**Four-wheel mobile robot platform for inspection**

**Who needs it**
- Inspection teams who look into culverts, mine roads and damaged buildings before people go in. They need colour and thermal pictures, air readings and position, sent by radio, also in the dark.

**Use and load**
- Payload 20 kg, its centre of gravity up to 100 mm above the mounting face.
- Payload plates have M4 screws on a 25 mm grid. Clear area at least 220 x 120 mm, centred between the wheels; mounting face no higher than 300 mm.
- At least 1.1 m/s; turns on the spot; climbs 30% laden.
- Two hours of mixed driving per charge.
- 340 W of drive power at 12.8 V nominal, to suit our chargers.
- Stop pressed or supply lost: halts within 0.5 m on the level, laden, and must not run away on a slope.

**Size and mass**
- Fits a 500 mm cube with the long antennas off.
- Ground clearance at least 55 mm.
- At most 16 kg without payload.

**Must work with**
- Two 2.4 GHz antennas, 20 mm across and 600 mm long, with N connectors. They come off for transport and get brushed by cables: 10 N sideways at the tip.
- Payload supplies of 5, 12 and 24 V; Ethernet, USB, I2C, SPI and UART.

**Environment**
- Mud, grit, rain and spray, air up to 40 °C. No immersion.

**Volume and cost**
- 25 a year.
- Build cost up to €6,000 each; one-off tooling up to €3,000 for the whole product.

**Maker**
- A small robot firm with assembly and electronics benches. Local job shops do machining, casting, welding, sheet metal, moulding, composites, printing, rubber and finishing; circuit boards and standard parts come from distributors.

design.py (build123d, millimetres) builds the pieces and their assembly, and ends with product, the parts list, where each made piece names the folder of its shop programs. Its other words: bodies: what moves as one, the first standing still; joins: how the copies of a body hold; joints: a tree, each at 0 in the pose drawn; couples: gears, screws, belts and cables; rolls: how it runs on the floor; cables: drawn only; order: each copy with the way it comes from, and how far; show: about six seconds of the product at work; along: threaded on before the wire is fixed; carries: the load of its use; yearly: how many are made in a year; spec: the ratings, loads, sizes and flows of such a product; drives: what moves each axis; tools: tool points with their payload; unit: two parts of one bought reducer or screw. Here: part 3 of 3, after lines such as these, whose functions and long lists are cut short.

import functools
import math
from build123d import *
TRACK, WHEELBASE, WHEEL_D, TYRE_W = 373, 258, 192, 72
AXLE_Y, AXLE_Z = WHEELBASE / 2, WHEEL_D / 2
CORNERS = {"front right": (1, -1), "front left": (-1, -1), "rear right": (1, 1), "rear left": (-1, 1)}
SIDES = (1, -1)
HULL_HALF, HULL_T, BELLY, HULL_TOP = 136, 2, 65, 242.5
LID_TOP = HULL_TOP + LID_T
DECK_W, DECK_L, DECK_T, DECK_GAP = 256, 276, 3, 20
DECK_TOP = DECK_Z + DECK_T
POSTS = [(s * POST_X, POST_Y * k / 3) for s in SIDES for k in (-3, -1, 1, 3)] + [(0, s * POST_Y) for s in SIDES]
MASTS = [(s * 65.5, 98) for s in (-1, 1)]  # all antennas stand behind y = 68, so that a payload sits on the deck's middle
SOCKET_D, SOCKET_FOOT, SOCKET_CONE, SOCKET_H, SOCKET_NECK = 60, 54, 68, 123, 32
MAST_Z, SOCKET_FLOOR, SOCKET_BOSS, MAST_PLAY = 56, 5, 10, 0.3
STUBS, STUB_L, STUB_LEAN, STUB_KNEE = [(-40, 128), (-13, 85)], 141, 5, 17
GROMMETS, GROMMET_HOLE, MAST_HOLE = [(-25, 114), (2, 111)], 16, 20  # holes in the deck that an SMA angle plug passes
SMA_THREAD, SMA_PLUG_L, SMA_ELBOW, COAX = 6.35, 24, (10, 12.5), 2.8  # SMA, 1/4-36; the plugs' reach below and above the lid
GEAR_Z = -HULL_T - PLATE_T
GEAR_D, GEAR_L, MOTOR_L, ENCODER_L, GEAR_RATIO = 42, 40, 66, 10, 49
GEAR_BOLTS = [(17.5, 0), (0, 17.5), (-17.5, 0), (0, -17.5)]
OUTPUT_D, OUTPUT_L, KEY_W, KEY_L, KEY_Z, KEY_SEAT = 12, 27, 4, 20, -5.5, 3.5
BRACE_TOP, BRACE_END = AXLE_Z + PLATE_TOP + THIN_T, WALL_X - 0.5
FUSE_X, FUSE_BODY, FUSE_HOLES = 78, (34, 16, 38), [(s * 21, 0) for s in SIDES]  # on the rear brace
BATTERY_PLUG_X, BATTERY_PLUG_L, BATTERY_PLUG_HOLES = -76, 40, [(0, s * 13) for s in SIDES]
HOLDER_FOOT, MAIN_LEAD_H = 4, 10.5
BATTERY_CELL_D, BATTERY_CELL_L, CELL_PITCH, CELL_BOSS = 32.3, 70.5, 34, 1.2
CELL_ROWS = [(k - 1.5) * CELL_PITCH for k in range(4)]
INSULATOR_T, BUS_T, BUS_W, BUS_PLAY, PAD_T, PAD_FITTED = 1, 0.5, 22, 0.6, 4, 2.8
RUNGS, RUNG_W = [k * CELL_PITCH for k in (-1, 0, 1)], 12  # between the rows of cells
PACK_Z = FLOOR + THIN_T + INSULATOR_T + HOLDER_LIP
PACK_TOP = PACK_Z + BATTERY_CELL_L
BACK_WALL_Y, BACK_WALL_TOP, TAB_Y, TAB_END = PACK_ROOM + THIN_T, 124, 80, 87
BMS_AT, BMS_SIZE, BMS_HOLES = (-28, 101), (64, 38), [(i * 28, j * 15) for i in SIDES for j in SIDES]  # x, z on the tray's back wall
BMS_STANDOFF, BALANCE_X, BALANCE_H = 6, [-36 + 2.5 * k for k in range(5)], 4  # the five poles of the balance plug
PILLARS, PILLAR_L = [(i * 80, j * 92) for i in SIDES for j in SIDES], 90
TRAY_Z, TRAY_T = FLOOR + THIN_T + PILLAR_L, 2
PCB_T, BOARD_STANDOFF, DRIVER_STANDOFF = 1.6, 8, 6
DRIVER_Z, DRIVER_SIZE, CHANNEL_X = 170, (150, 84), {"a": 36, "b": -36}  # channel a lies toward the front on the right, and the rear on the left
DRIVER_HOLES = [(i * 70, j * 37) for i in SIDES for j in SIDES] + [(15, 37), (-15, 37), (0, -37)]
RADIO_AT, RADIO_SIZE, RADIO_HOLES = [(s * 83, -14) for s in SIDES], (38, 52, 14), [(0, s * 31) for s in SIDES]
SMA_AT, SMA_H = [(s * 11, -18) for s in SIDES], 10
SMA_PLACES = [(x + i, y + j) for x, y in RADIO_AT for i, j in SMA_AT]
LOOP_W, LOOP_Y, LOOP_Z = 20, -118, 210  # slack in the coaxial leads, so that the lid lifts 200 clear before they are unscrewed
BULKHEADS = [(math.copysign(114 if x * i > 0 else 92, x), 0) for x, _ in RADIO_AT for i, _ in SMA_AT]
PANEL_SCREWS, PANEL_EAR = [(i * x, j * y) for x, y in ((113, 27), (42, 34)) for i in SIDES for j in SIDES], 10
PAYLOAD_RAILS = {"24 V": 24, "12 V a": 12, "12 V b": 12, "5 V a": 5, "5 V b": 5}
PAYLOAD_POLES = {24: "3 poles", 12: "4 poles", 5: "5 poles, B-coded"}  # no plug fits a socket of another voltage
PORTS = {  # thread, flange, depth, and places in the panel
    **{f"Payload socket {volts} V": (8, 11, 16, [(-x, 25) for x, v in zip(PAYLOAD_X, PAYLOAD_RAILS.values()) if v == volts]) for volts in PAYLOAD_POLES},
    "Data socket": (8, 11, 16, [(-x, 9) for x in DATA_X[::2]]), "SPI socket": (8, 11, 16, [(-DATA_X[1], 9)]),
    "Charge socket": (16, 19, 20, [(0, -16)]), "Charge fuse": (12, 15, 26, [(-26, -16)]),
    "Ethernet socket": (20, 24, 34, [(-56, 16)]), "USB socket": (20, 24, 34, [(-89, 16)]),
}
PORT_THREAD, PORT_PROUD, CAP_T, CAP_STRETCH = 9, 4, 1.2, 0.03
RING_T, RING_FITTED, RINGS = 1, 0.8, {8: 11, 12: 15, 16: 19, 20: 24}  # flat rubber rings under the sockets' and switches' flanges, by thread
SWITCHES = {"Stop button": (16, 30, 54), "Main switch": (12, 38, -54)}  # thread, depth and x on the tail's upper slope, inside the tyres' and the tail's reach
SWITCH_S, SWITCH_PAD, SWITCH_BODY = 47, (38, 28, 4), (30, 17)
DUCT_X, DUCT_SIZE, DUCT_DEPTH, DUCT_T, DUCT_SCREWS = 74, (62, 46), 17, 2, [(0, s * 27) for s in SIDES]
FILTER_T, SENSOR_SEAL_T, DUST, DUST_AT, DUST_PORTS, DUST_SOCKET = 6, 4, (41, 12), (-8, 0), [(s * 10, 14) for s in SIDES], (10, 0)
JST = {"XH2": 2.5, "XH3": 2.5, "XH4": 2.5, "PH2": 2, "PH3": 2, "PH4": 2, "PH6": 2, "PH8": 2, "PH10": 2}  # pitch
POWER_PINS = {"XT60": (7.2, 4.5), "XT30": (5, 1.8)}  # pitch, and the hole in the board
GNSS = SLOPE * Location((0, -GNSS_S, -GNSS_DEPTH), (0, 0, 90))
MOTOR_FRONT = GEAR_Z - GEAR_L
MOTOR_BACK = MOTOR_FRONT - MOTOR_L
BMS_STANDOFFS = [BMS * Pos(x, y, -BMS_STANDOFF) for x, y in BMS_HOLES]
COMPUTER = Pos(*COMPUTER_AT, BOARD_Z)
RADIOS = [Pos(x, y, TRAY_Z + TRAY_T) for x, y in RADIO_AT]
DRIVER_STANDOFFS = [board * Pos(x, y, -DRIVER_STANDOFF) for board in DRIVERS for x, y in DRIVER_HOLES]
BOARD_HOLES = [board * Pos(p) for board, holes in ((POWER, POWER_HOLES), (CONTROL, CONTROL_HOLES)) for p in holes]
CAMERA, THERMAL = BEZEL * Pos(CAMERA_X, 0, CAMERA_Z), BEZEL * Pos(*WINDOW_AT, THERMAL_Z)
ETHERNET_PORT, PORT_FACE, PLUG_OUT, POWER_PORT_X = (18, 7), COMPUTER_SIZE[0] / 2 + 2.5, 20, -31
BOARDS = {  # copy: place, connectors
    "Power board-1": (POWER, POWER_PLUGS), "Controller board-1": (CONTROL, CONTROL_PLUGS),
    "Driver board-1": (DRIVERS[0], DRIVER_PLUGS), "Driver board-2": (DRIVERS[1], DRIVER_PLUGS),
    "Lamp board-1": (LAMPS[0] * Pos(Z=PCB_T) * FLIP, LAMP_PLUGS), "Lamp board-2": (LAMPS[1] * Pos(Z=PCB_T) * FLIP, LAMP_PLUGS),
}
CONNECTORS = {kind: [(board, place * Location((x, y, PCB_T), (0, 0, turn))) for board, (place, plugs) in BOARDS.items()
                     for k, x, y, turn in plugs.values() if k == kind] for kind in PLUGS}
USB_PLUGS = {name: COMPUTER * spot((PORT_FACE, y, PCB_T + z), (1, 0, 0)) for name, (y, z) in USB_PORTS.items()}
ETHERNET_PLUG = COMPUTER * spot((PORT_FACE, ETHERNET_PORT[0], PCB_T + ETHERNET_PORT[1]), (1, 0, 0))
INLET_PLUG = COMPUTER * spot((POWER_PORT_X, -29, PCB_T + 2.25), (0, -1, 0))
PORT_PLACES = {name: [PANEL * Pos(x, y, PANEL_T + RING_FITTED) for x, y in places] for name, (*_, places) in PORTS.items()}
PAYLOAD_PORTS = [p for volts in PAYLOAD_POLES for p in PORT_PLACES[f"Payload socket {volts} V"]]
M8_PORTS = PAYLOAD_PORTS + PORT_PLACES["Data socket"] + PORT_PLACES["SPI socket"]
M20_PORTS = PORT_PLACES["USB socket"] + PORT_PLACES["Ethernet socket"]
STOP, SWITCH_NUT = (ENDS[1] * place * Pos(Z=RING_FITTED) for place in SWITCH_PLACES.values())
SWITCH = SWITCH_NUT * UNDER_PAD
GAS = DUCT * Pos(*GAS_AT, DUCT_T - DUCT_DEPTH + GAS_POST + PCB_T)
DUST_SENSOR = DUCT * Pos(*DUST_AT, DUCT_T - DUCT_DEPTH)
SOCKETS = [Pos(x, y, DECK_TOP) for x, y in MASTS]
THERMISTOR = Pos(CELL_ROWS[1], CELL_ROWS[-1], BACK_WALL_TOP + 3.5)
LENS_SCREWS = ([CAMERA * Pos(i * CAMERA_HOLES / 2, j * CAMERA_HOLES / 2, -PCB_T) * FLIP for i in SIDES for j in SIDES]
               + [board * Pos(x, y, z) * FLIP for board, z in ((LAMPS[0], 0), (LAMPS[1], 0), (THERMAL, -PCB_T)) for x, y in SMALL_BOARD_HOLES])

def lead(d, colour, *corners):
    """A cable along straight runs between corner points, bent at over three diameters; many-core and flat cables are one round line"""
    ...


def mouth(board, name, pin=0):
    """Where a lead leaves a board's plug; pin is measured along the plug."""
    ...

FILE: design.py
def along(place, z, x=0):
    return (place * Pos(x, 0, z)).position


def moved(point, x=None, y=None, z=None):
    return Vector(*(old if new is None else new for old, new in zip(Vector(point), (x, y, z))))


def arch(a, b, z, *between):
    """Up from a to height z, across, and down to b."""
    return a, moved(a, z=z), *[(x, y, z) for x, y in between], moved(b, z=z), b


def drop(a, b, z, y, *between):
    """Up from a to height z, across to the plane y, down, and level into b."""
    return *arch(a, moved(b, y=y), z, *between), b


def battery_leads():
    """Pack, fuse and protection board end in one half of the battery plug; its other half, the switch and the charge socket belong to the tail."""
    top, level, (pitch, _) = BMS_AT[1] + BMS_SIZE[1] / 2, BRACE_TOP + MAIN_LEAD_H, POWER_PINS["XT60"]
    plus_y, minus_y, tab_z = AXLE_Y + pitch / 2, AXLE_Y - pitch / 2, PACK_TOP + BUS_T / 2
    pack_end, tail_end, bend_x = BATTERY_PLUG_X + BATTERY_PLUG_L / 2, BATTERY_PLUG_X - BATTERY_PLUG_L / 2, BATTERY_PLUG_X - BATTERY_PLUG_L / 2 - 18
    terminal = lambda x, y: (SWITCH * Pos(x, y, 4 - SWITCHES["Main switch"][1])).position
    inlet, outlet, branch = terminal(SWITCH_BODY[0] / 2, 0), terminal(-7, SWITCH_BODY[1] / 2), terminal(5, -SWITCH_BODY[1] / 2)
    back = lambda name, x: along(PORT_PLACES[name][0], -PORTS[name][2], x)
    feed, fused, charge, charge_minus = back("Charge fuse", -3), back("Charge fuse", 3), back("Charge socket", -3), back("Charge socket", 3)
    plus, minus = (mouth("Power board-1", "battery", s * pitch / 2) for s in SIDES)
    tap = lambda k, z: ((BALANCE_X[k], TAB_Y + 1, z), (BALANCE_X[k], TAB_Y + 1, top + BALANCE_H))
    tab_x, fuse_x = CELL_ROWS[-1] - BUS_W / 2, FUSE_X - FUSE_BODY[0] / 2
    return [
        lead(5, "red", (57, TAB_END, tab_z), (57, 95, tab_z), (fuse_x + 5, 113, tab_z), (fuse_x + 5, AXLE_Y - FUSE_BODY[1] / 2, tab_z)),  # pack plus to the fuse
        lead(5, "red", (fuse_x, plus_y, level), (pack_end, plus_y, level)),
        lead(5, "black", (-48, TAB_Y, PACK_TOP), (-48, TAB_Y, top)),  # pack minus to the protection board
        lead(5, "black", (-8, TAB_Y, top), (-8, TAB_Y, level), (-8, minus_y, level), (pack_end, minus_y, level)),
        lead(5, "red", (tail_end, plus_y, level), (bend_x, plus_y, level), moved(inlet, x=bend_x), inlet),  # through the switch to the power board
        lead(5, "red", outlet, outlet + Vector(0, -1, 1) * (214 - outlet.Z), moved(plus, x=-34, z=214), moved(plus, z=214), plus),
        lead(5, "black", (tail_end, minus_y, level), *arch(Vector(bend_x, minus_y, level), minus, 222)),
        lead(4, "red", branch, branch + Vector(0, 1, -1) * (167 - branch.Y), moved(feed, x=branch.X, y=167), moved(feed, y=167), feed),  # to the charge fuse
        lead(2.4, "red", fused, moved(fused, y=172.5), moved(charge, y=172.5), charge),
        lead(2.4, "black", charge_minus, moved(charge_minus, y=177), *arch(moved(charge_minus, x=-86, y=177), Vector(tail_end + 4, minus_y, level + 4), 163)),
        # The five taps of the balance plug, from pack minus to pack plus; three run between the rows of cells
        lead(1.2, "black", (-tab_x, TAB_Y + 1, tab_z), *tap(0, tab_z)),
        lead(1.2, "white", (RUNGS[0], RUNGS[2], PACK_Z), (RUNGS[0], RUNGS[2], 128), (RUNGS[0], 72, 128), *tap(1, 128)),
        lead(1.2, "yellow", (0, RUNGS[2], PACK_TOP), (0, RUNGS[2], 130), (0, 73.5, 130), (-24, 73.5, 130), *tap(2, 130)),
        lead(1.2, "blue", (RUNGS[2], RUNGS[2], PACK_Z), (RUNGS[2], RUNGS[2], 132), (RUNGS[2], 75.5, 132), (-22, 75.5, 132), *tap(3, 132)),
        lead(1.2, "red", (tab_x, 75.5, tab_z), (30, 75.5, tab_z), (22, 75.5, 135), (-20, 75.5, 135), *tap(4, 135)),
        *[lead(1, "black", a, moved(a, y=TAB_Y + 3), moved(a, y=TAB_Y + 3, z=top)) for a in ((THERMISTOR * Pos(1.5 * s, BATTERY_CELL_D / 2 + 2.3)).position for s in SIDES)],
    ]


def drive_leads():
    """Supply, coil and signal leads of both drivers, and the leads of motors and encoders, which pass through the braces' side windows."""
    power, control, tail_x, low = functools.partial(mouth, "Power board-1"), functools.partial(mouth, "Controller board-1"), HULL_HALF + MOTOR_BACK, AXLE_Z + 26
    leads = []
    for s, side, driver in zip(SIDES, ("right", "left"), ("Driver board-1", "Driver board-2")):
        for colour, pole in (("red", 1), ("black", -1)):
            a, b = power(f"{side} drive", POWER_PINS["XT60"][0] / 2 * pole), mouth(driver, "supply", POWER_PINS["XT60"][0] / 2 * pole)
            rise, turn_x = b.Z + 5 * (pole < 0), s * (88 - 3 * pole * s)
            leads.append(lead(4, colour, a, moved(a, z=rise), (turn_x, a.Y, rise), moved(b, x=turn_x), b))
            for k in CHANNEL_X:
                a = mouth(driver, f"motor {k}", POWER_PINS["XT30"][0] / 2 * pole)
                sy = math.copysign(1, a.Y)
                outer = pole * s * sy < 0  # the lead whose pin lies nearer its motor
                x, y = s * (99 if outer else 94), sy * (AXLE_Y + (3 if outer else -2))
                leads.append(lead(2.8, colour, a, moved(a, x=x), (x, sy * 76, a.Z), (x, sy * 96, low), (x, y, low), (s * tail_x, y, low)))
        a, b = mouth(driver, "signal"), control(f"{side} driver")
        leads.append(lead(3, "grey", a, moved(a, x=s * 110), (s * 98, b.Y, a.Z), moved(b, z=a.Z), b))
        a, b = mouth(driver, "coil"), power(f"{side} coil")
        leads.append(lead(2.4, "yellow", a, moved(a, x=s * 104), (s * 104, b.Y, a.Z), moved(b, z=a.Z), b))
    for name, (sx, sy) in CORNERS.items():
        a = Vector(sx * tail_x, sy * (AXLE_Y - 9), low)
        leads.append(lead(3, "grey", a, moved(a, x=sx * 89), *arch(Vector(sx * 89, sy * 82, low), control(name), 194)))
    return leads


def antenna_leads():
    """From each radio round a service loop to a bulkhead; and from there under the deck, with slack to draw the masts out."""
    radio_top, under, (reach, _) = TRAY_Z + TRAY_T + RADIO_SIZE[2], LID_TOP + SMA_ELBOW[1], SMA_ELBOW
    leads = []
    for (x, y), (u, v) in zip(SMA_PLACES, BULKHEADS):
        back_x = x + math.copysign(LOOP_W, x) * (1 if abs(x) > RADIO_AT[0][0] else -1)
        loop = [(x, LOOP_Y), (back_x, LOOP_Y), *[(back_x, v)] * (back_x != u)]
        leads.append(lead(COAX, "black", *arch(Vector(x, y, radio_top + SMA_H), Vector(u, v, LID_TOP - SMA_PLUG_L), LOOP_Z, *loop)))

    def outside(k, end, *between):
        x, y = BULKHEADS[k]
        return (x, y + reach, under), (x, between[0][1], under), *[(u, v, under) for u, v in between], moved(end, z=under), end

    left, right = (along(socket, MAST_Z - 30) for socket in SOCKETS)
    (loop_x, loop_y), hole = GROMMETS
    (rear_x, rear_y), (front_x, front_y) = STUBS
    behind = MASTS[0][1] + SOCKET_D / 2 + 6
    return leads + [
        lead(COAX, "black", *outside(0, right, (30, 122), (30, right.Y))),
        lead(COAX, "black", *outside(1, left, (40, 30), (40, -40), (left.X, -40))),
        lead(COAX, "black", *outside(2, Vector(loop_x - 4, loop_y, 272), (-60, loop_y)), (-34, loop_y, 288), (-25, loop_y, 326), (-21, loop_y, 359), (-22, loop_y, 375),
             (-29, loop_y + 1, 386), (-41, loop_y + 2, 391), (-56, loop_y + 4, 388), (-70, loop_y + 10, 373), (-72, behind, 335), (-72, behind, 272), (-58, behind, 272),
             (rear_x - 6, rear_y + 2.5, 272)),
        lead(COAX, "black", *outside(3, Vector(*hole, 277), (-14, 122)), (front_x + 2, front_y + 3.5, 277)),
    ]


def harness():
    power, control = functools.partial(mouth, "Power board-1"), functools.partial(mouth, "Controller board-1")
    back = lambda place, name: along(place, -PORTS[name][2])
    radio_top, leads = TRAY_Z + TRAY_T + RADIO_SIZE[2], battery_leads() + drive_leads() + antenna_leads()
    for side, lamp in (("left", "Lamp board-1"), ("right", "Lamp board-2")):
        for colour, pin in (("red", -JST["XH3"]), ("black", 0)):
            a = power(f"{side} lamp", pin)
            leads.append(lead(1.4, colour, *drop(a, mouth(lamp, "supply", pin), 194 + pin, -163.5 - pin, (a.X, -148))))
    leads += [lead(3, "black", *drop(power(name), back(place, "Data socket"), 190, 150)) for name, place in zip(PAYLOAD_RAILS, PAYLOAD_PORTS)]
    for name, place in zip(("I2C", "UART", "SPI"), M8_PORTS[len(PAYLOAD_PORTS):]):
        leads.append(lead(3, "grey", *drop(control(name), back(place, "Data socket"), 199, 164)))
    usb = {name: along(place, PLUG_OUT) for name, place in USB_PLUGS.items()}
    ethernet, camera, thermal = along(ETHERNET_PLUG, PLUG_OUT), along(CAMERA, -PCB_T - 4), along(THERMAL, -PCB_T - 6)
    receiver, stop, stop_corner = along(GNSS, -PCB_T - 15), along(STOP, -SWITCHES["Stop button"][1]), along(STOP, -SWITCHES["Stop button"][1] - 10)
    usb_port, ethernet_port = back(M20_PORTS[0], "USB socket"), back(M20_PORTS[1], "Ethernet socket")
    gas, dust, below = along(GAS, -PCB_T - 6), along(DUST_SENSOR, -DUCT_T, DUST_SOCKET[0]), TRAY_Z - 10.5
    return leads + [
        lead(2.6, "yellow", power("stop"), moved(power("stop"), z=190), moved(power("stop"), y=132, z=190), stop_corner, stop),
        lead(2.2, "grey", *arch(power("link"), control("link"), 186)),
        lead(3, "black", *drop(power("computer"), along(INLET_PLUG, PLUG_OUT), 205, -150)),
        lead(3, "grey", *drop(power("radio"), along(RADIOS[0], 8) + Vector(0, RADIO_SIZE[1] / 2), 189, power("radio").Y)),
        lead(2.6, "grey", *arch(control("telemetry"), Vector(RADIO_AT[1][0], SMA_PLACES[0][1], radio_top), 185, (-70, -46))),
        lead(2.6, "grey", *drop(control("air", -2), gas, 199, 171, (control("air", -2).X, 76), (gas.X, 112))),
        lead(2.6, "grey", *drop(control("air", 2), dust, 199, 171, (control("air", 2).X, 80), (dust.X, 112))),
        lead(2.6, "grey", along(GNSS, -PCB_T - 6), receiver, moved(control("GNSS"), z=receiver.Z), control("GNSS")),
        lead(2, "white", *drop((COMPUTER * Pos(4, -16.5, PCB_T + 5.5)).position, camera, 184, -165)),
        lead(3.5, "black", usb["thermal"], moved(usb["thermal"], x=thermal.X), (thermal.X, -164, usb["thermal"].Z), moved(thermal, y=-164), thermal),
        lead(3.5, "black", usb["radio"], moved(usb["radio"], x=60), *arch(Vector(RADIO_AT[0][0], -70, 187), Vector(RADIO_AT[0][0], SMA_PLACES[0][1], radio_top), 187)[1:]),
        lead(3.5, "black", usb["controller"], *arch(moved(usb["controller"], x=47), control("USB"), 204)),
        # Down through a window of the tray, and back under it
        lead(3.5, "black", usb["payload"], moved(usb["payload"], x=50), (50, -86, below), (104, -86, below),
             (104, 142, below), moved(usb_port, y=162), usb_port),
        lead(4, "blue", ethernet, moved(ethernet, x=50), moved(ethernet, x=50, z=below), moved(ethernet, x=99, z=below), (99, 144, below),
             moved(ethernet_port, y=144), ethernet_port),
    ]


# ---------------------------------------------------------------- product
def copies(name, last, first=1):
    return [f"{name}-{k}" for k in range(first, last + 1)]


def share(name, count, k):
    """The k-th lot of count copies, k from 1."""
    return copies(name, count * k, count * (k - 1) + 1)


def put(names, way=None, travel=30):
    names = [names] if isinstance(names, str) else names
    return {"put": names, "from": list(way), "travel": travel} if way else {"put": names}


def group(name, *steps):
    return {"group": name, "steps": list(steps)}


def made(name, material, finish):
    return {name: {"folder": name.lower().replace(" ", "_"), "material": material, "finish": finish}}


def bought(name, what, finish=None, grams=None, **more):
    return {name: {"bought": what, **({"finish": finish} if finish else {}), **({"grams": grams} if grams else {}), **more}}


def thread(male, d, pitch, z0, z1, at=((0, 0),)):
    return [{"male": male, "d": d, "pitch": pitch, "from": [x, y, z0], "to": [x, y, z1]} for x, y in at]


def connectors_on(board):
    return [f"{kind} connector-{k}" for kind, places in CONNECTORS.items() for k, (on, _) in enumerate(places, 1) if on == board]


TOP, BELOW, FRONT, REAR, RIGHT = (0, 0, 1), (0, 0, -1), (0, -1, 0), (0, 1, 0), (1, 0, 0)
SHEET, BAR, WHITE, DARK, BLACK, STAINLESS = "aluminium 5052-H32", "aluminium 6061-T6", "#f2f1f6 paint", "#2b3138 paint", "#161618 plastic", "stainless steel"
GEARMOTOR = f"DC motor 42 mm, 12 V 85 W, with planetary gearbox {GEAR_RATIO}:1 and Hall encoder"
WALL_STANDOFFS = len(DRIVER_STANDOFFS)
TRAY_STANDOFFS = copies("Short standoff", WALL_STANDOFFS + len(BMS_STANDOFFS), WALL_STANDOFFS + 1)
WHEELS = list(enumerate(CORNERS.items(), 1))
PANEL_PARTS = {name: copies(name, len(places)) for name, places in PORT_PLACES.items()}
M8_SOCKETS = [copy for name, (d, *_) in PORTS.items() if d == 8 for copy in PANEL_PARTS[name]]
CAPS = dict(zip(copies("Socket cap M8", len(M8_PORTS)) + ["Socket cap M16-1"] + copies("Socket cap M20", 2), M8_SOCKETS + ["Charge socket-1", "USB socket-1", "Ethernet socket-1"]))
SMA_PITCH = 25.4 / 36


def drive_steps(k, sx, sy):
    out, back = (sx, 0, 0), (-sx, 0, 0)
    outer, inner = share("Bearing outer ring", 2, k), share("Bearing inner ring", 2, k)
    return [
        group(f"gearmotor {k}", put([f"{name}-{k}" for name in ("Gearbox", "Gearbox output", "Motor", "Rotor", "Encoder")]),
              put(f"Key-{k}", (0, sx, 0)), put(f"Motor plate-{k}", out), put(share("Gearbox screw", 4, k), out), put(f"Hub dowel-{k}", out)),
        {"put": [f"@gearmotor {k}"], "path": [[-sx * (GEAR_Z + OUTPUT_L + HULL_T + 0.5), 0, 0], [0, sy * 90, 0]]},
        group(f"hub {k}", put(f"Hub housing-{k}"), put([outer[0], inner[0]], out, 50), put([f"Outer spacer-{k}", f"Inner spacer-{k}"], out, 40),
              put([outer[1], inner[1]], out), put(f"Bore circlip-{k}", out), put(f"Wheel shaft-{k}", back, 100), put(f"Lip seal-{k}", out, 50), put(f"Hub O-ring-{k}", back)),
        put(f"@hub {k}", out, 40), put(share("Hub screw", 4, k), out, 70),
    ]


def brace_steps(k, sy):
    return [{"put": ["Axle brace-1" if k == 1 else "@rear brace"], "path": [[0, 0, 72], [0, sy * 100, 0]]}, put(share("Brace screw", 4, k), TOP)]


def wheel_steps(k, sx):
    out = (sx, 0, 0)
    return [put(f"Hex adapter-{k}", out, 40), group(f"wheel {k}", put(f"Rim-{k}"), put(f"Tyre-{k}", (-sx, 0, 0), 80)), put(f"@wheel {k}", out, 90),
            put(f"Wheel washer-{k}", out), put(f"Wheel nut-{k}", out)]


def board_steps(board, way):
    return group(board.lower(), put(board), put(connectors_on(board), way))


def driver_steps(k, s):
    inward = (-s, 0, 0)
    return [put(share("Thermal pad", 2, k), inward), board_steps(f"Driver board-{k}", inward), put(f"@driver board-{k}", inward),
            put(share("Driver screw", len(DRIVER_HOLES), k), inward)]


def shell_steps(k, sy):
    return [put(share("Belly insert", 4, k), BELOW), put(share("Lip insert", 4, k), (0, sy, 1)), put(f"Ledge gasket-{k}", TOP),
            *[put(copy, (-s * sy, 0, 0)) for copy, s in zip(share("Seam gasket", 2, k), SIDES)]]


def mast_steps(k):
    return [group(f"socket {k}", put(f"Antenna socket-{k}"), put(share("Clamp insert", 4, k), REAR)), put(f"@socket {k}", TOP), put(share("Socket screw", 4, k), TOP, 70),
            group(f"mast {k}", put(f"Antenna-{k}"), put(f"Antenna plug-{k}", BELOW)), put(f"@mast {k}", TOP, 110),
            put(copies("Bright clamp screw", 2) + copies("Clamp screw", 2) if k == 1 else copies("Clamp screw", 6, 3), FRONT)]


product = {
    "name": "Robex four-wheel inspection robot",
    "yearly": 25,
    "pieces": {
        **made("Hull", SHEET, WHITE), **made("Lid", SHEET, DARK), **made("Deck", SHEET, DARK), **made("Rear panel", SHEET, DARK),
        **made("Battery tray", SHEET, "aluminium"), **made("Battery strap", SHEET, "aluminium"), **made("Electronics tray", SHEET, "aluminium"),
        **made("Axle brace", SHEET, "aluminium"),
        **made("Nose", "PA12", WHITE), **made("Tail", "PA12", WHITE), **made("Bezel", "PA12", BLACK), **made("Antenna socket", "PA12", BLACK),
        **made("Rim", "PA12", BLACK), **made("Air duct", "PA12", BLACK), **made("Cell holder", "PA12", BLACK),
        **made("Hub housing", BAR, "aluminium"), **made("Motor plate", BAR, "aluminium"), **made("Inner spacer", BAR, "aluminium"),
        **made("Outer spacer", BAR, "aluminium"), **made("Hex adapter", "aluminium 7075-T6", "aluminium"),
        **made("Wheel shaft", "alloy steel 42CrMo4", "zinc steel"),
        **made("Cell bridge", "copper", "copper"), **made("Terminal strip", "copper", "copper"), **made("Pack insulator", "PC", "white plastic"),
        **made("Pack cover", "PC", "white plastic"), **made("Seam gasket", "foam", "black rubber"), **made("Ledge gasket", "foam", "black rubber"),
        **made("Bezel gasket", "foam", "black rubber"), **made("Sensor seal", "foam", "black rubber"),
        **made("Lid gasket", "foam", "black rubber"), **made("Panel gasket", "foam", "black rubber"), **made("Pack pad", "foam", "black rubber"),
        **made("Air filter", "foam", "grey rubber"), **made("Thermal pad", "silicone", "blue rubber"), **made("Lamp lens", "acrylic", "clear"),
        **made("Power board", "FR4", "green plastic"), **made("Controller board", "FR4", "green plastic"), **made("Driver board", "FR4", "green plastic"),
        **made("Lamp board", "FR4", "white plastic"),

        **bought("Gearbox", GEARMOTOR, "blackened steel", 170, material="steel", threads=thread(False, 4, 0.7, GEAR_Z, GEAR_Z - 9, GEAR_BOLTS)),
        **bought("Gearbox output", GEARMOTOR, "steel", 85, material="steel"), **bought("Motor", GEARMOTOR, "zinc steel", 200, material="steel"),
        **bought("Rotor", GEARMOTOR, "copper", 130, material="steel"), **bought("Encoder", GEARMOTOR, BLACK, 12),
        **bought("Key", "parallel key DIN 6885 A 4x4x20", "steel", material="steel"),
        **bought("Bearing outer ring", "BEARING 6001"), **bought("Bearing inner ring", "BEARING 6001"),
        **bought("Bore circlip", "circlip DIN 472 28x1.2", "blackened steel", material="spring steel", flexible=True),
        **bought("Lip seal", "shaft seal DIN 3760 18x28x7 NBR", "black rubber", 5, material="rubber NBR"),
        **bought("Hub O-ring", "O-ring 55 x 1.5 NBR", "black rubber", material="rubber NBR"), **bought("Lens seal", "ORING 17x3", material="rubber NBR"),
        **bought("Hub dowel", "ISO2338 3x12"), **bought("Wheel washer", "large washer 8.4 x 40 x 2", STAINLESS, material="stainless steel"),
        **bought("Wheel nut", "ISO7040 M8", STAINLESS),
        **bought("Tyre", "airless honeycomb tyre 192 x 72", "#232325 rubber", 450, material="rubber"),

        **bought("Cell", "LiFePO4 cell 32700, 3.2 V 6 Ah", "blue plastic", 140, material="steel"),
        **bought("Protection board", "battery protection board BMS 4S LiFePO4 60 A with balancer", "red plastic", 45),
        **bought("Thermistor", "thermistor NTC 10k", BLACK, 0.2), **bought("Fuse holder", "MAXI blade fuse holder with fuse 50 A 32 V", BLACK, 30),
        **bought("Battery plug", "XT60 plug and socket in a screw-on holder, 60 A", "yellow plastic", 10),
        **bought("Main switch", "toggle switch 50 A 12 V DC, IP67", BLACK, 40, threads=thread(True, 12, 0.75, 0, 9)),
        **bought("Stop button", "latching emergency stop button 16 mm, NC 3 A, IP65", "red plastic", 18, threads=thread(True, 16, 1, 0, -PORT_THREAD)),
        **bought("Charge socket", "M16 charge socket, 2 poles 10 A, IP67", "nickel", 10, threads=thread(True, 16, 1, 0, -PORT_THREAD)),
        **bought("Charge fuse", "panel fuse holder with fuse 5 x 20, 10 A, IP67", BLACK, 5, threads=thread(True, 12, 0.75, 0, -PORT_THREAD)),
        **{k: v for name, poles in {**{f"Payload socket {volts} V": f"{poles}, 3 A" for volts, poles in PAYLOAD_POLES.items()}, "Data socket": "6 poles", "SPI socket": "8 poles"}.items()
           for k, v in bought(name, f"M8 panel socket, {poles}, IP67", "nickel", 4, threads=thread(True, 8, 0.5, 0, -PORT_THREAD)).items()},
        **bought("USB socket", "USB-A panel socket M20, IP67", BLACK, 12, threads=thread(True, 20, 1, 0, -PORT_THREAD)),
        **bought("Ethernet socket", "RJ45 panel socket M20, IP67", BLACK, 12, threads=thread(True, 20, 1, 0, -PORT_THREAD)),
        **{k: v for d in (8, 16, 20) for k, v in bought(f"Socket cap M{d}", f"rubber dust cap for an M{d} panel socket", "black rubber", material="rubber").items()},
        **{k: v for d, rim in RINGS.items() for k, v in bought(f"Sealing ring M{d}", f"flat seal {d} x {rim} x {RING_T} NBR", "black rubber", material="rubber NBR").items()},
        **bought("Socket nut M12", "panel nut M12x0.75", "nickel", 1.5, threads=thread(False, 12, 0.75, 0, 2.5)),
        **bought("Socket nut M8", "panel nut M8x0.5", "nickel", 0.8, threads=thread(False, 8, 0.5, 0, 2.5)),
        **bought("Socket nut M16", "panel nut M16x1", "nickel", 2.5, threads=thread(False, 16, 1, 0, 3)),
        **bought("Socket nut M20", "panel nut M20x1", BLACK, 1, threads=thread(False, 20, 1, 0, 3)),
        **bought("Computer", "single-board computer 5 V 6 W with heat sink", "green plastic", 60),
        **bought("USB plug", "USB-A plug", BLACK, 4), **bought("Ethernet plug", "RJ45 plug", "blue plastic", 3), **bought("USB-C plug", "USB-C plug", BLACK, 2),
        **bought("Data radio", "data radio module 2.4 GHz 12 V 4 W", "aluminium", 45), **bought("Telemetry radio", "telemetry radio module 5 V 1 W", "aluminium", 35),
        **bought("Camera", "board camera 1080p with lens, 3.3 V", "#0b0b0d plastic", 16),
        **bought("Thermal camera", "thermal camera module 160 x 120, 5 V", "green plastic", 8),
        **bought("Thermal window", "germanium window 25 x 21 x 1.5", "#c9c9d2 plastic", 4, material="germanium"),
        **bought("Satellite receiver", "GNSS receiver module with patch antenna, 5 V", "blue plastic", 16),
        **bought("Dust sensor", "PM2.5 dust sensor 5 V", "steel", 26),
        **bought("Gas sensor", "VOC, temperature, humidity and pressure sensor module", "blue plastic", 3),
        **bought("XT60 connector", "XT60 socket with plug, 60 A", "yellow plastic", 7), **bought("XT30 connector", "XT30 socket with plug, 30 A", "yellow plastic", 2),
        **{k: v for kind in JST for k, v in bought(f"{kind} connector", f"JST {kind[:2]} socket with plug, {kind[2:]} poles {3 if kind[0] == 'X' else 2} A", "white plastic",
                                                   int(kind[2:]) / (4 if kind[0] == "X" else 10)).items()},
        **bought("Antenna", "fibreglass antenna 2.4 GHz, 20 x 600, N connector", "#eeeefc plastic", 130, threads=thread(True, 16, 1.06, -2, -14)),
        **bought("Antenna plug", "N plug 50 ohm", "nickel", 22, threads=thread(False, 16, 1.06, -5, -14)),
        **bought("Short antenna", "hinged rod antenna with screw foot", BLACK, 12, threads=thread(False, 4, 0.7, 0, 8)),
        **bought("SMA bulkhead", "SMA bulkhead adapter, jack to jack, with O-ring, IP67", "nickel", 4,
                 threads=thread(True, SMA_THREAD, SMA_PITCH, 0, -11) + thread(True, SMA_THREAD, SMA_PITCH, 2, 8)),
        **bought("SMA nut", "panel nut 1/4-36", "brass", 0.7, threads=thread(False, SMA_THREAD, SMA_PITCH, 0, 2)),
        **bought("SMA plug", "SMA plug 50 ohm", "brass", 2.5, threads=thread(False, SMA_THREAD, SMA_PITCH, -6, -11)),
        **bought("SMA angle plug", "SMA angle plug 50 ohm, sealed", BLACK, 4, threads=thread(False, SMA_THREAD, SMA_PITCH, 3, 8)),
        **bought("Grommet", f"grommet for a {GROMMET_HOLE} mm hole", "black rubber", 0.7, material="rubber"),

        **bought("Deck standoff", "hexagon standoff M4 x 20, 8 across flats", "#4a4c55 paint", 2.3, material="aluminium", threads=thread(False, 4, 0.7, 0, DECK_GAP)),
        **bought("Pillar", "hexagon standoff M4 x 90, 7 across flats", "aluminium", 8, material="aluminium", threads=thread(False, 4, 0.7, 0, PILLAR_L)),
        **bought("Lid stop ring", "spacer ring 4.3 x 8 x 1.5", "aluminium", material="aluminium"),
        **bought("Floor stud", "STUD M4x12"), **bought("Short standoff", "STANDOFF M3x6"), **bought("Board standoff", "STANDOFF M3x8"),
        **bought("Computer standoff", "STANDOFF M2.5x8"), **bought("Lid nut", "CLINCH M4"), **bought("Radio nut", "CLINCH M3"), **bought("Brace nut", "CLINCH M3"),
        **{name: {"bought": "INSERT M3x5"} for name in ("Belly insert", "Lip insert", "Panel insert", "Duct insert")},
        **bought("Bezel insert", "INSERT M2.5x4"), **bought("Clamp insert", "INSERT M4x6"), **bought("Clamp screw", "ISO4762 M4x10", "blackened steel"),
        # Screws in metal threads go in with medium thread locker, hub and standoff screws with sealant under their heads too.
        # Wheels and battery strap have lock nuts; the wheel nuts are tightened to 15 N m.
        **{name: {"bought": size, "finish": STAINLESS} for size, names in {
            "ISO10642 M4x10": ("Deck screw",), "ISO4762 M4x16": ("Hub screw",), "ISO4762 M4x10": ("Gearbox screw", "Bright clamp screw"), "ISO4762 M4x8": ("Lid screw",),
            "ISO4762 M3x8": ("Belly screw", "Socket screw"), "ISO4762 M2.5x12": ("Bezel screw",), "ISO4762 M2.5x6": ("Computer screw",),
            "ISO7380 M3x6": ("Driver screw", "Protection board screw", "Board screw", "Radio screw", "Lip screw"),
            "ISO7380 M3x8": ("Panel screw", "Duct screw", "Brace screw", "Fuse screw", "Battery plug screw"), "ISO7380 M4x10": ("Tray screw",),
            "ISO7380 M4x8": ("Standoff screw", "Short antenna screw"), "TAPPING 2.2x6.5": ("Bezel board screw", "Receiver screw", "Gas sensor screw"),
            "ISO10511 M4": ("Strap nut",), "ISO7089 M4": ("Lid washer",)}.items() for name in names},
    },
    "bodies": {
        "frame": ["Hull-1"],
        **{f"{name} wheel": share("Bearing inner ring", 2, k) + [f"{part}-{k}" for part in (
            "Gearbox output", "Key", "Wheel shaft", "Inner spacer", "Hex adapter", "Rim", "Tyre", "Wheel washer", "Wheel nut")]
           for k, (name, _) in WHEELS},
        **{f"{name} rotor": [f"Rotor-{k}"] for k, (name, _) in WHEELS},
    },
    "joins": [
        *[[copy, host, "press"] for host, pressed in {
            "Hull-1": copies("Floor stud", 8) + copies("Short standoff", WALL_STANDOFFS) + copies("Lid nut", 6), "Battery tray-1": TRAY_STANDOFFS,
            "Electronics tray-1": copies("Board standoff", len(BOARD_HOLES)) + copies("Computer standoff", 4) + copies("Radio nut", 4),
            "Nose-1": share("Belly insert", 4, 1) + share("Lip insert", 4, 1) + copies("Bezel insert", 6),
            "Tail-1": share("Belly insert", 4, 2) + share("Lip insert", 4, 2) + copies("Panel insert", len(PANEL_SCREWS)), "Air duct-1": copies("Duct insert", 2),
            "Antenna socket-1": share("Clamp insert", 4, 1), "Antenna socket-2": share("Clamp insert", 4, 2),
            "Computer-1": copies("USB plug", 4) + ["Ethernet plug-1", "USB-C plug-1"], "Axle brace-2": copies("Brace nut", 4),
            **{socket: [cap] for cap, socket in CAPS.items()}, **{f"Motor plate-{k}": [f"Hub dowel-{k}"] for k, _ in WHEELS},
            **{f"Hub housing-{k}": share("Bearing outer ring", 2, k) + [f"Lip seal-{k}"] for k, _ in WHEELS},
            **{f"Wheel shaft-{k}": share("Bearing inner ring", 2, k) for k, _ in WHEELS}}.items() for copy in pressed],
        *[[f"Tyre-{k}", f"Rim-{k}", "glue"] for k, _ in WHEELS],
        *[[copy, "Bezel-1", "glue"] for copy in ("Lamp lens-1", "Lamp lens-2", "Thermal window-1")], ["Thermistor-1", "Cell-8", "glue"],
        *[[pad, host, "glue"] for pad, host in (  # self-adhesive
            ("Pack insulator-1", "Battery tray-1"), ("Pack cover-1", "Cell holder-2"), ("Pack pad-1", "Battery strap-1"), *[(pad, "Hull-1") for pad in copies("Thermal pad", 4)],
            ("Lid gasket-1", "Lid-1"), ("Lid gasket-2", "Lid-1"), ("Panel gasket-1", "Rear panel-1"), ("Bezel gasket-1", "Bezel-1"),
            *[(strip, shell) for k, shell in enumerate(("Nose-1", "Tail-1"), 1) for strip in share("Seam gasket", 2, k) + [f"Ledge gasket-{k}"]])],
        *[[copy, board, "solder"] for board in BOARDS for copy in connectors_on(board)],
        *[[cell, strip, "weld"] for strip, rows in {  # laser welds; the pack is changed whole
            "Cell bridge-1": (1, 2), "Cell bridge-2": (3, 4), "Cell bridge-3": (2, 3), "Terminal strip-1": (1,), "Terminal strip-2": (4,)}.items()
          for row in rows for cell in share("Cell", 4, row)],
        *[[f"Antenna socket-{k}", f"Antenna-{k}", "clamp"] for k in (1, 2)],
    ],
    "joints": [{"name": f"{name} {part}", "type": "hinge", "on": "frame", "moves": f"{name} {part}", "at": [sx * x, sy * AXLE_Y, AXLE_Z], "axis": [1, 0, 0]}
               for part, x in (("wheel", TRACK / 2), ("rotor", HULL_HALF + MOTOR_FRONT)) for name, (sx, sy) in CORNERS.items()],
    "couples": [{"follows": f"{name} rotor", "drive": f"{name} wheel", "ratio": GEAR_RATIO, "between": [f"Rotor-{k}", f"Gearbox output-{k}"], "unit": True}
                for k, (name, _) in WHEELS],
    "drives": [{"joint": f"{name} wheel", "by": [f"Motor-{k}", f"Rotor-{k}"], "rated": 5, "peak": 14.8, "speed": 121 * 6} for k, (name, _) in WHEELS],
    "rolls": {"along": list(FRONT), "wheels": [[f"{name} wheel", f"Tyre-{k}"] for k, (name, _) in WHEELS]},
    "tools": [{"on": "Deck-1", "at": [0, 0, DECK_TOP], "payload_kg": 20}],
    "carries": [{"on": ["Deck-1"], "newtons": 200}],
    # Rails
    #   12.8 V, 34 A rated: pack, 50 A fuse, battery plug and main switch to the power board, and back through the protection board; 6 mm2 and XT60.
    #     The protection board has all five taps and the thermistor. The charge socket joins at the switch's inlet, through a 10 A fuse of its own.
    #   12.8 V drive, 2 x 17 A: 4 mm2 and XT60 from the power board to each driver board, and a 15 A blade fuse there for each motor.
    #     Peak torque, 25 A in 0.24 ohm, is for starting and for steps: at 47% duty it takes 12 A a motor from the pack, 47 A for all four.
    #   Stop circuit, 0.3 A: the four relay coils are fed through the stop button and a transistor that the controller holds on. The button also takes away
    #     the bridges' enable, so each motor is cut twice, and the contacts open without current. At each start the controller pulses every bridge
    #     with the coils off, and reads a welded contact as current.
    #   5 V 3 A: computer, and through it both cameras. 5 V 3 A: controller, encoders, telemetry radio, satellite receiver, air sensors, two payload sockets.
    #   12 V 1.7 A: data radio, both lamps, two payload sockets. 24 V 0.5 A: one payload socket. All four converters lie behind a 10 A blade fuse.
    # Loads
    #   Motors, 8.5 A rated and 25 A peak: each has an H-bridge with dead time and a 30 A trip, a changeover relay, two 1.5 mm2 leads and XT30. There is no holding brake.
    #     Whenever its coil is dead (stop, reset, fuse, main switch, flat pack) the relay lays 1 ohm across the motor: 8 A from full speed,
    #     a laden stop in 0.25 m, and a creep of 0.3 m/s on the rated 30% slope. A harder brake would pitch the laden robot over its nose downhill.
    #   Encoders: four cores each to the controller's timers. Drivers: ten cores each to the controller, and two for the coils. Stop button: two cores to the power board.
    #   Camera: CSI to the computer. Thermal camera, data radio, controller and the USB and Ethernet sockets: to the computer's ports.
    #   Satellite receiver, telemetry radio and UART socket: controller UARTs. Air sensors, I2C and SPI sockets: controller buses.
    "cables": harness(),
    "order": [
        put("Hull-1"), put(copies("Floor stud", 8), BELOW),
        *[step for k, s in enumerate(SIDES, 1) for step in (put(share("Short standoff", len(DRIVER_HOLES), k), (s, 0, 0)), put(share("Lid nut", 3, k), (-s, 0, 0)))],
        *[step for k, (_, (sx, sy)) in WHEELS for step in drive_steps(k, sx, sy)],
        group("rear brace", put("Axle brace-2"), put(copies("Brace nut", 4), BELOW)), *brace_steps(1, -1), *brace_steps(2, 1),
        *[step for k, s in enumerate(SIDES, 1) for step in driver_steps(k, s)],  # the motors are plugged in now, while the hull is empty
        group("pack", put("Cell holder-1"), put(copies("Cell", 16), TOP), put("Cell holder-2", TOP), put(copies("Cell bridge", 2), BELOW),
              put(["Cell bridge-3", *copies("Terminal strip", 2)], TOP), put("Thermistor-1", REAR), put("Pack cover-1", TOP)),
        # The battery is wired on the bench, with protection board, fuse holder and its half of the battery plug
        group("battery", put("Battery tray-1"), put(TRAY_STANDOFFS, FRONT), put("Protection board-1", REAR), put(copies("Protection board screw", 4), REAR),
              put("Pack insulator-1", TOP, 70), put("@pack", TOP, 80), put("Pack pad-1", TOP)),
        put("@battery", TOP, 190), put("Battery strap-1", TOP, 190), put(copies("Strap nut", 4), TOP),
        put(["Fuse holder-1", "Battery plug-1"], TOP), put(copies("Fuse screw", 2) + copies("Battery plug screw", 2), TOP), put(copies("Pillar", 4), TOP),
        board_steps("Power board-1", TOP), board_steps("Controller board-1", TOP),
        group("electronics", put("Electronics tray-1"),
              put(copies("Board standoff", len(BOARD_HOLES)) + copies("Computer standoff", 4) + copies("Radio nut", 4), BELOW),
              put("@power board-1", TOP), put("@controller board-1", TOP), put(["Computer-1", "Data radio-1", "Telemetry radio-1"], TOP),
              put(copies("Board screw", len(BOARD_HOLES)) + copies("Computer screw", 4) + copies("Radio screw", 4), TOP),
              put(copies("USB plug", 4) + ["Ethernet plug-1"], RIGHT), put("USB-C plug-1", FRONT)),
        put("@electronics", TOP, 100), put(copies("Tray screw", 4), TOP),
        board_steps("Lamp board-1", REAR), board_steps("Lamp board-2", REAR),
        group("bezel", put("Bezel-1"), put(copies("Lamp lens", 2) + ["Thermal window-1", "Lens seal-1"], REAR), put("@lamp board-1", REAR), put("@lamp board-2", REAR),
              put(["Camera-1", "Thermal camera-1"], REAR), put(copies("Bezel board screw", len(LENS_SCREWS)), REAR), put("Bezel gasket-1", REAR)),

        group("nose", put("Nose-1"), *shell_steps(1, -1), put(copies("Bezel insert", 6), FRONT), put("Satellite receiver-1", (0, 1, -1)),
              put(copies("Receiver screw", 2), (0, 1, -1)), put("@bezel", FRONT, 40), put(copies("Bezel screw", 6), FRONT)),
        put("@nose", FRONT, 60), put(share("Belly screw", 4, 1), BELOW),
        group("duct", put("Air duct-1"), put(copies("Duct insert", 2), REAR), put(["Dust sensor-1", "Gas sensor-1"], REAR), put(copies("Gas sensor screw", 2), REAR),
              put(["Air filter-1", "Sensor seal-1"], REAR)),
        group("panel", put("Rear panel-1"), put("Panel gasket-1", FRONT),
              put(copies("Sealing ring M8", len(M8_PORTS)) + ["Sealing ring M12-1", "Sealing ring M16-1"] + copies("Sealing ring M20", 2), REAR),
              put([copy for names in PANEL_PARTS.values() for copy in names], REAR, 50),
              put(copies("Socket nut M8", len(M8_PORTS)) + ["Socket nut M12-2", "Socket nut M16-1"] + copies("Socket nut M20", 2), FRONT, 50),
              put("@duct", FRONT), put(copies("Duct screw", 2), REAR), put(list(CAPS), REAR)),
        # The tail is wired on the bench too, and all its leads end in plugs
        group("tail", put("Tail-1"), *shell_steps(2, 1), put(copies("Panel insert", len(PANEL_SCREWS)), REAR), put(["Sealing ring M12-2", "Sealing ring M16-2"], (0, 1, 1)),
              put("Stop button-1", (0, 1, 1), 40), put(["Socket nut M16-2", "Main switch-1"], (0, -1, -1), 40), put("Socket nut M12-1", (0, 1, 1)),
              put("@panel", REAR, 50), put(copies("Panel screw", len(PANEL_SCREWS)), REAR)),
        put("@tail", REAR, 60), put(share("Belly screw", 4, 2), BELOW),
        group("deck", put("Deck-1"), put(copies("Grommet", 2), TOP), put(copies("Short antenna", 2), TOP), put(copies("Short antenna screw", 2), BELOW),
              *mast_steps(1), *mast_steps(2)),
        group("lid", put("Lid-1"), *[put(names, (-s, 0, 0)) for k, s in enumerate(SIDES, 1) for names in (f"Lid gasket-{k}", share("Lid stop ring", 3, k))],
              put(copies("SMA bulkhead", 4), TOP), put(copies("SMA nut", 4), BELOW), put(copies("SMA angle plug", 4), TOP), put(copies("SMA plug", 4), BELOW),
              put(copies("Deck standoff", len(POSTS)), TOP), put(copies("Standoff screw", len(POSTS)), BELOW), put("@deck", TOP),
              put(copies("Deck screw", len(POSTS)), TOP)),
        # The other leads are plugged in here from above, the battery plug last; it is no step of its own
        put("@lid", TOP, 50),
        *[put(share(name, 3, k), (s, 0, 0)) for k, s in enumerate(SIDES, 1) for name in ("Lid washer", "Lid screw")],
        put(share("Lip screw", 4, 1), (0, -1, 1)), put(share("Lip screw", 4, 2), (0, 1, 1)),
        *[step for k, (_, (sx, _y)) in WHEELS for step in wheel_steps(k, sx)],
    ],
    "show": [{"light": True, "seconds": 0.5}, {"move": {"roll": 700}, "seconds": 2.5}, {"move": {"roll": 700}, "seconds": 0.5}, {"move": {"roll": 0}, "seconds": 2.5}],
    "spec": {
        "size": [TRACK + TYRE_W, WHEELBASE + WHEEL_D, None], "grams": 12200, "volts": 12.8, "watts": 340,
        "loads": [{"joint": f"{name} wheel", "newton_metres": 14.8} for name in CORNERS],
    },
}
